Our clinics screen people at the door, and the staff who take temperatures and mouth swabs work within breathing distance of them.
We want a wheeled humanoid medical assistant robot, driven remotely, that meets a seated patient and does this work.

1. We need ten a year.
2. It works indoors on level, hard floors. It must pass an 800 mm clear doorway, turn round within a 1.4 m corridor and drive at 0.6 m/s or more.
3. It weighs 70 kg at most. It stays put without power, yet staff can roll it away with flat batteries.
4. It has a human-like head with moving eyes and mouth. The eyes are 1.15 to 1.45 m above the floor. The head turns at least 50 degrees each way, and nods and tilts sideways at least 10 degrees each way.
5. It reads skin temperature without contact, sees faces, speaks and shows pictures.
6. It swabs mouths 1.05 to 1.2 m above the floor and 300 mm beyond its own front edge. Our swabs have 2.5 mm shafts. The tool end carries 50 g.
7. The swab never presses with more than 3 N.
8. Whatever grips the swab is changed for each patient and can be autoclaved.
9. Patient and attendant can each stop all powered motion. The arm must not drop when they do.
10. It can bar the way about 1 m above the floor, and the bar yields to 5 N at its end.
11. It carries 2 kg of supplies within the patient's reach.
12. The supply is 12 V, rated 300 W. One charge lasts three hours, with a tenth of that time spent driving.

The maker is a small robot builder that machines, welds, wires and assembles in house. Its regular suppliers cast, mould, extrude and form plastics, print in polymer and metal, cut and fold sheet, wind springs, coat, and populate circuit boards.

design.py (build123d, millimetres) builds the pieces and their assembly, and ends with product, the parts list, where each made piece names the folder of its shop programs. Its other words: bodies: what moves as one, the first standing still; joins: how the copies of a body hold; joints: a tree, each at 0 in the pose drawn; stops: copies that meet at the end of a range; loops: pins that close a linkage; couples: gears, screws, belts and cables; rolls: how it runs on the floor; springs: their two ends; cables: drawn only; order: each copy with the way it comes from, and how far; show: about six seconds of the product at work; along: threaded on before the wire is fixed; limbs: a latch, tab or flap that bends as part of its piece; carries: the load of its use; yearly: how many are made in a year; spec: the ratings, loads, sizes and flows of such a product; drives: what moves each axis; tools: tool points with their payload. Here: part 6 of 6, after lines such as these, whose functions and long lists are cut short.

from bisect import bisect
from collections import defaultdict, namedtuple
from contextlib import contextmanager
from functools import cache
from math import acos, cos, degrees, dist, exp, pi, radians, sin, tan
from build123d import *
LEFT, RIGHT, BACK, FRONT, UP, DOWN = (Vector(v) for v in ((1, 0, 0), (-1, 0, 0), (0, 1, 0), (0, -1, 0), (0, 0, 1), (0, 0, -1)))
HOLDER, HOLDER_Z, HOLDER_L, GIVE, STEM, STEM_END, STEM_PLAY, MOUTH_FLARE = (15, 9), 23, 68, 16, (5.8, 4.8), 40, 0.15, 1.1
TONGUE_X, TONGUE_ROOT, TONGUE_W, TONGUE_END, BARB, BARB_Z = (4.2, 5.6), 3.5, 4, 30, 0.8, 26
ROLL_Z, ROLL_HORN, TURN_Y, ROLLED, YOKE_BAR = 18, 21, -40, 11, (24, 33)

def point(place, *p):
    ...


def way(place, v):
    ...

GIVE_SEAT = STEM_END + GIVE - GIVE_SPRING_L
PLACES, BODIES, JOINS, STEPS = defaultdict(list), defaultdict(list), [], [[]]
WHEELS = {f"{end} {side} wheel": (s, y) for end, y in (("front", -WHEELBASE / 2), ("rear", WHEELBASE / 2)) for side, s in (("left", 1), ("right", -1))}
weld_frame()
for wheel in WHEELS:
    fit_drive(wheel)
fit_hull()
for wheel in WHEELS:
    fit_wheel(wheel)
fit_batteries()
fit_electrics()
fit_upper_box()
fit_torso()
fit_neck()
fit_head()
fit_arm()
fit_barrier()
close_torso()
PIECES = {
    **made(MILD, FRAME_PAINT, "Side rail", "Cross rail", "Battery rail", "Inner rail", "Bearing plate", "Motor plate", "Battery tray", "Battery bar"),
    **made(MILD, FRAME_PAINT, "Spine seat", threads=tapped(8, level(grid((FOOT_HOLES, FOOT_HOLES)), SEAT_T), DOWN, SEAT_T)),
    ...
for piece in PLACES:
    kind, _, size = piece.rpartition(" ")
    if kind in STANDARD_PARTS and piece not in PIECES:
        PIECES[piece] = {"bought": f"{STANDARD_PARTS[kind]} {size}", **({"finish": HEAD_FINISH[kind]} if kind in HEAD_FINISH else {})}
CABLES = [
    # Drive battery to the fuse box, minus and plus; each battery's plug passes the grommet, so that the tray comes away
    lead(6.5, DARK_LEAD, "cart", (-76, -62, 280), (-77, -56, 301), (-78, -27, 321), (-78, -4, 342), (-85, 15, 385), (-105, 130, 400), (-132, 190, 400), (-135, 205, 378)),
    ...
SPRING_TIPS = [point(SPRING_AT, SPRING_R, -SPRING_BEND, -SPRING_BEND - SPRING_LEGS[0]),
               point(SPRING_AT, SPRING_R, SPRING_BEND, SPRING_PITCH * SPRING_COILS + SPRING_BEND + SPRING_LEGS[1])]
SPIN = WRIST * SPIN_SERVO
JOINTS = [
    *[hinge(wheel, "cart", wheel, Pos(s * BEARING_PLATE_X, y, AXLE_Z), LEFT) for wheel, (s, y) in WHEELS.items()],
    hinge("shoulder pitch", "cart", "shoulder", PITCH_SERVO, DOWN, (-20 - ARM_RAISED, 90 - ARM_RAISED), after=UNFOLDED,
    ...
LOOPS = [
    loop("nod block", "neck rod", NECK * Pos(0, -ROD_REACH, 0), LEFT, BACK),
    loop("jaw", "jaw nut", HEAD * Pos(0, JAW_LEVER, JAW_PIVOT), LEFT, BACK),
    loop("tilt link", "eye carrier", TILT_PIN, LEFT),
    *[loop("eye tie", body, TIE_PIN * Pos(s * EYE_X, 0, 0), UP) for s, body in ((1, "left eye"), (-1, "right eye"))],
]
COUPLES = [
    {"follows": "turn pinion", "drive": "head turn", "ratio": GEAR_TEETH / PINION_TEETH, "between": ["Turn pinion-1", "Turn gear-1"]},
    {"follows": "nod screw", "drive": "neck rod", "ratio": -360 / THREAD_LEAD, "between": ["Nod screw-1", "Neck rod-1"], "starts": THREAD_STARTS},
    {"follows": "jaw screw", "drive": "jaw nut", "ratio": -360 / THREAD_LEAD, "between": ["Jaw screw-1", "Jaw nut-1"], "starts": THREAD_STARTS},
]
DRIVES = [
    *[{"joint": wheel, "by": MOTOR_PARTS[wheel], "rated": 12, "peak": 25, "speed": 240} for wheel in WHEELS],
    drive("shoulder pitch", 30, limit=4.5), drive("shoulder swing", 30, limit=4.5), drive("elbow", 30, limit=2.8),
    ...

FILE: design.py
product = {
    "name": "Cira v 02 screening robot",
    "yearly": 10,
    "pieces": PIECES,
    "bodies": dict(BODIES),
    "joins": JOINS,
    "joints": JOINTS,
    "stops": [{"joint": "swab give", "at": at, "between": ["Swab holder-1", stop]} for at, stop in ((0, "rear tongue"), (GIVE, "Swab foot-1"))],
    "limbs": [{"name": f"{name} tongue", "of": "Swab foot-1", "box": [[min(s * 3.2, s * 7), -2.5, 3], [max(s * 3.2, s * 7), 2.5, TONGUE_END + 1]],
               "at": list(point(SPIN, s * sum(TONGUE_X) / 2, 0, 3)), "axis": list(way(SPIN, FRONT * s)), "range": [0, 2.6]} for name, s in (("rear", 1), ("front", -1))],
    "loops": LOOPS,
    "couples": COUPLES,
    "drives": DRIVES,
    "tools": [{"on": "Swab holder-1", "at": list(point(SPIN, 0, 0, HOLDER_L)), "payload_kg": 0.05}],
    "rolls": {"along": list(FRONT), "wheels": [[wheel, f"Tyre-{k + 1}"] for k, wheel in enumerate(WHEELS)]},
    "carries": [{"on": ["Tray-1"], "newtons": 20}],
    "springs": [{"copy": "Shoulder spring-1", "from": ["cart", list(SPRING_TIPS[0])], "to": ["shoulder", list(SPRING_TIPS[1])]},
                {"copy": "Swab spring-1", "from": ["swab", list(point(SPIN, 0, 0, GIVE_SEAT))], "to": ["swab holder", list(point(SPIN, 0, 0, STEM_END + GIVE))]}],
    "cables": CABLES,
    "order": STEPS[0],
    "show": [
        {"move": {"roll": 300, "neck roll": ROLLED}, "seconds": 1.2},
        {"move": {"head turn": 25, "eye pan": 15, "eye tilt": 10, "neck nod": 10, "jaw": 12, "barrier": 80}, "seconds": 1},
        {"move": {"elbow": -85, "shoulder pitch": -18, "wrist pitch": -25, "jaw": 0}, "seconds": 1.4},
        {"move": {"shoulder pitch": -4, "shoulder swing": -20, "swab spin": 90, "wrist pitch": -5}, "seconds": 0.7},
        {"move": {"swab spin": -90}, "seconds": 0.7},
        {"move": {"shoulder swing": 0, "elbow": 0, "shoulder pitch": 0, "wrist pitch": 0, "swab spin": 0, "head turn": 0, "eye pan": 0, "eye tilt": 0,
                  "neck nod": 0, "neck roll": 0, "barrier": 0}, "seconds": 1.4},
    ],
    "spec": {"grams": 61000, "size": [700, None, 1400], "volts": 12, "watts": 300},
}
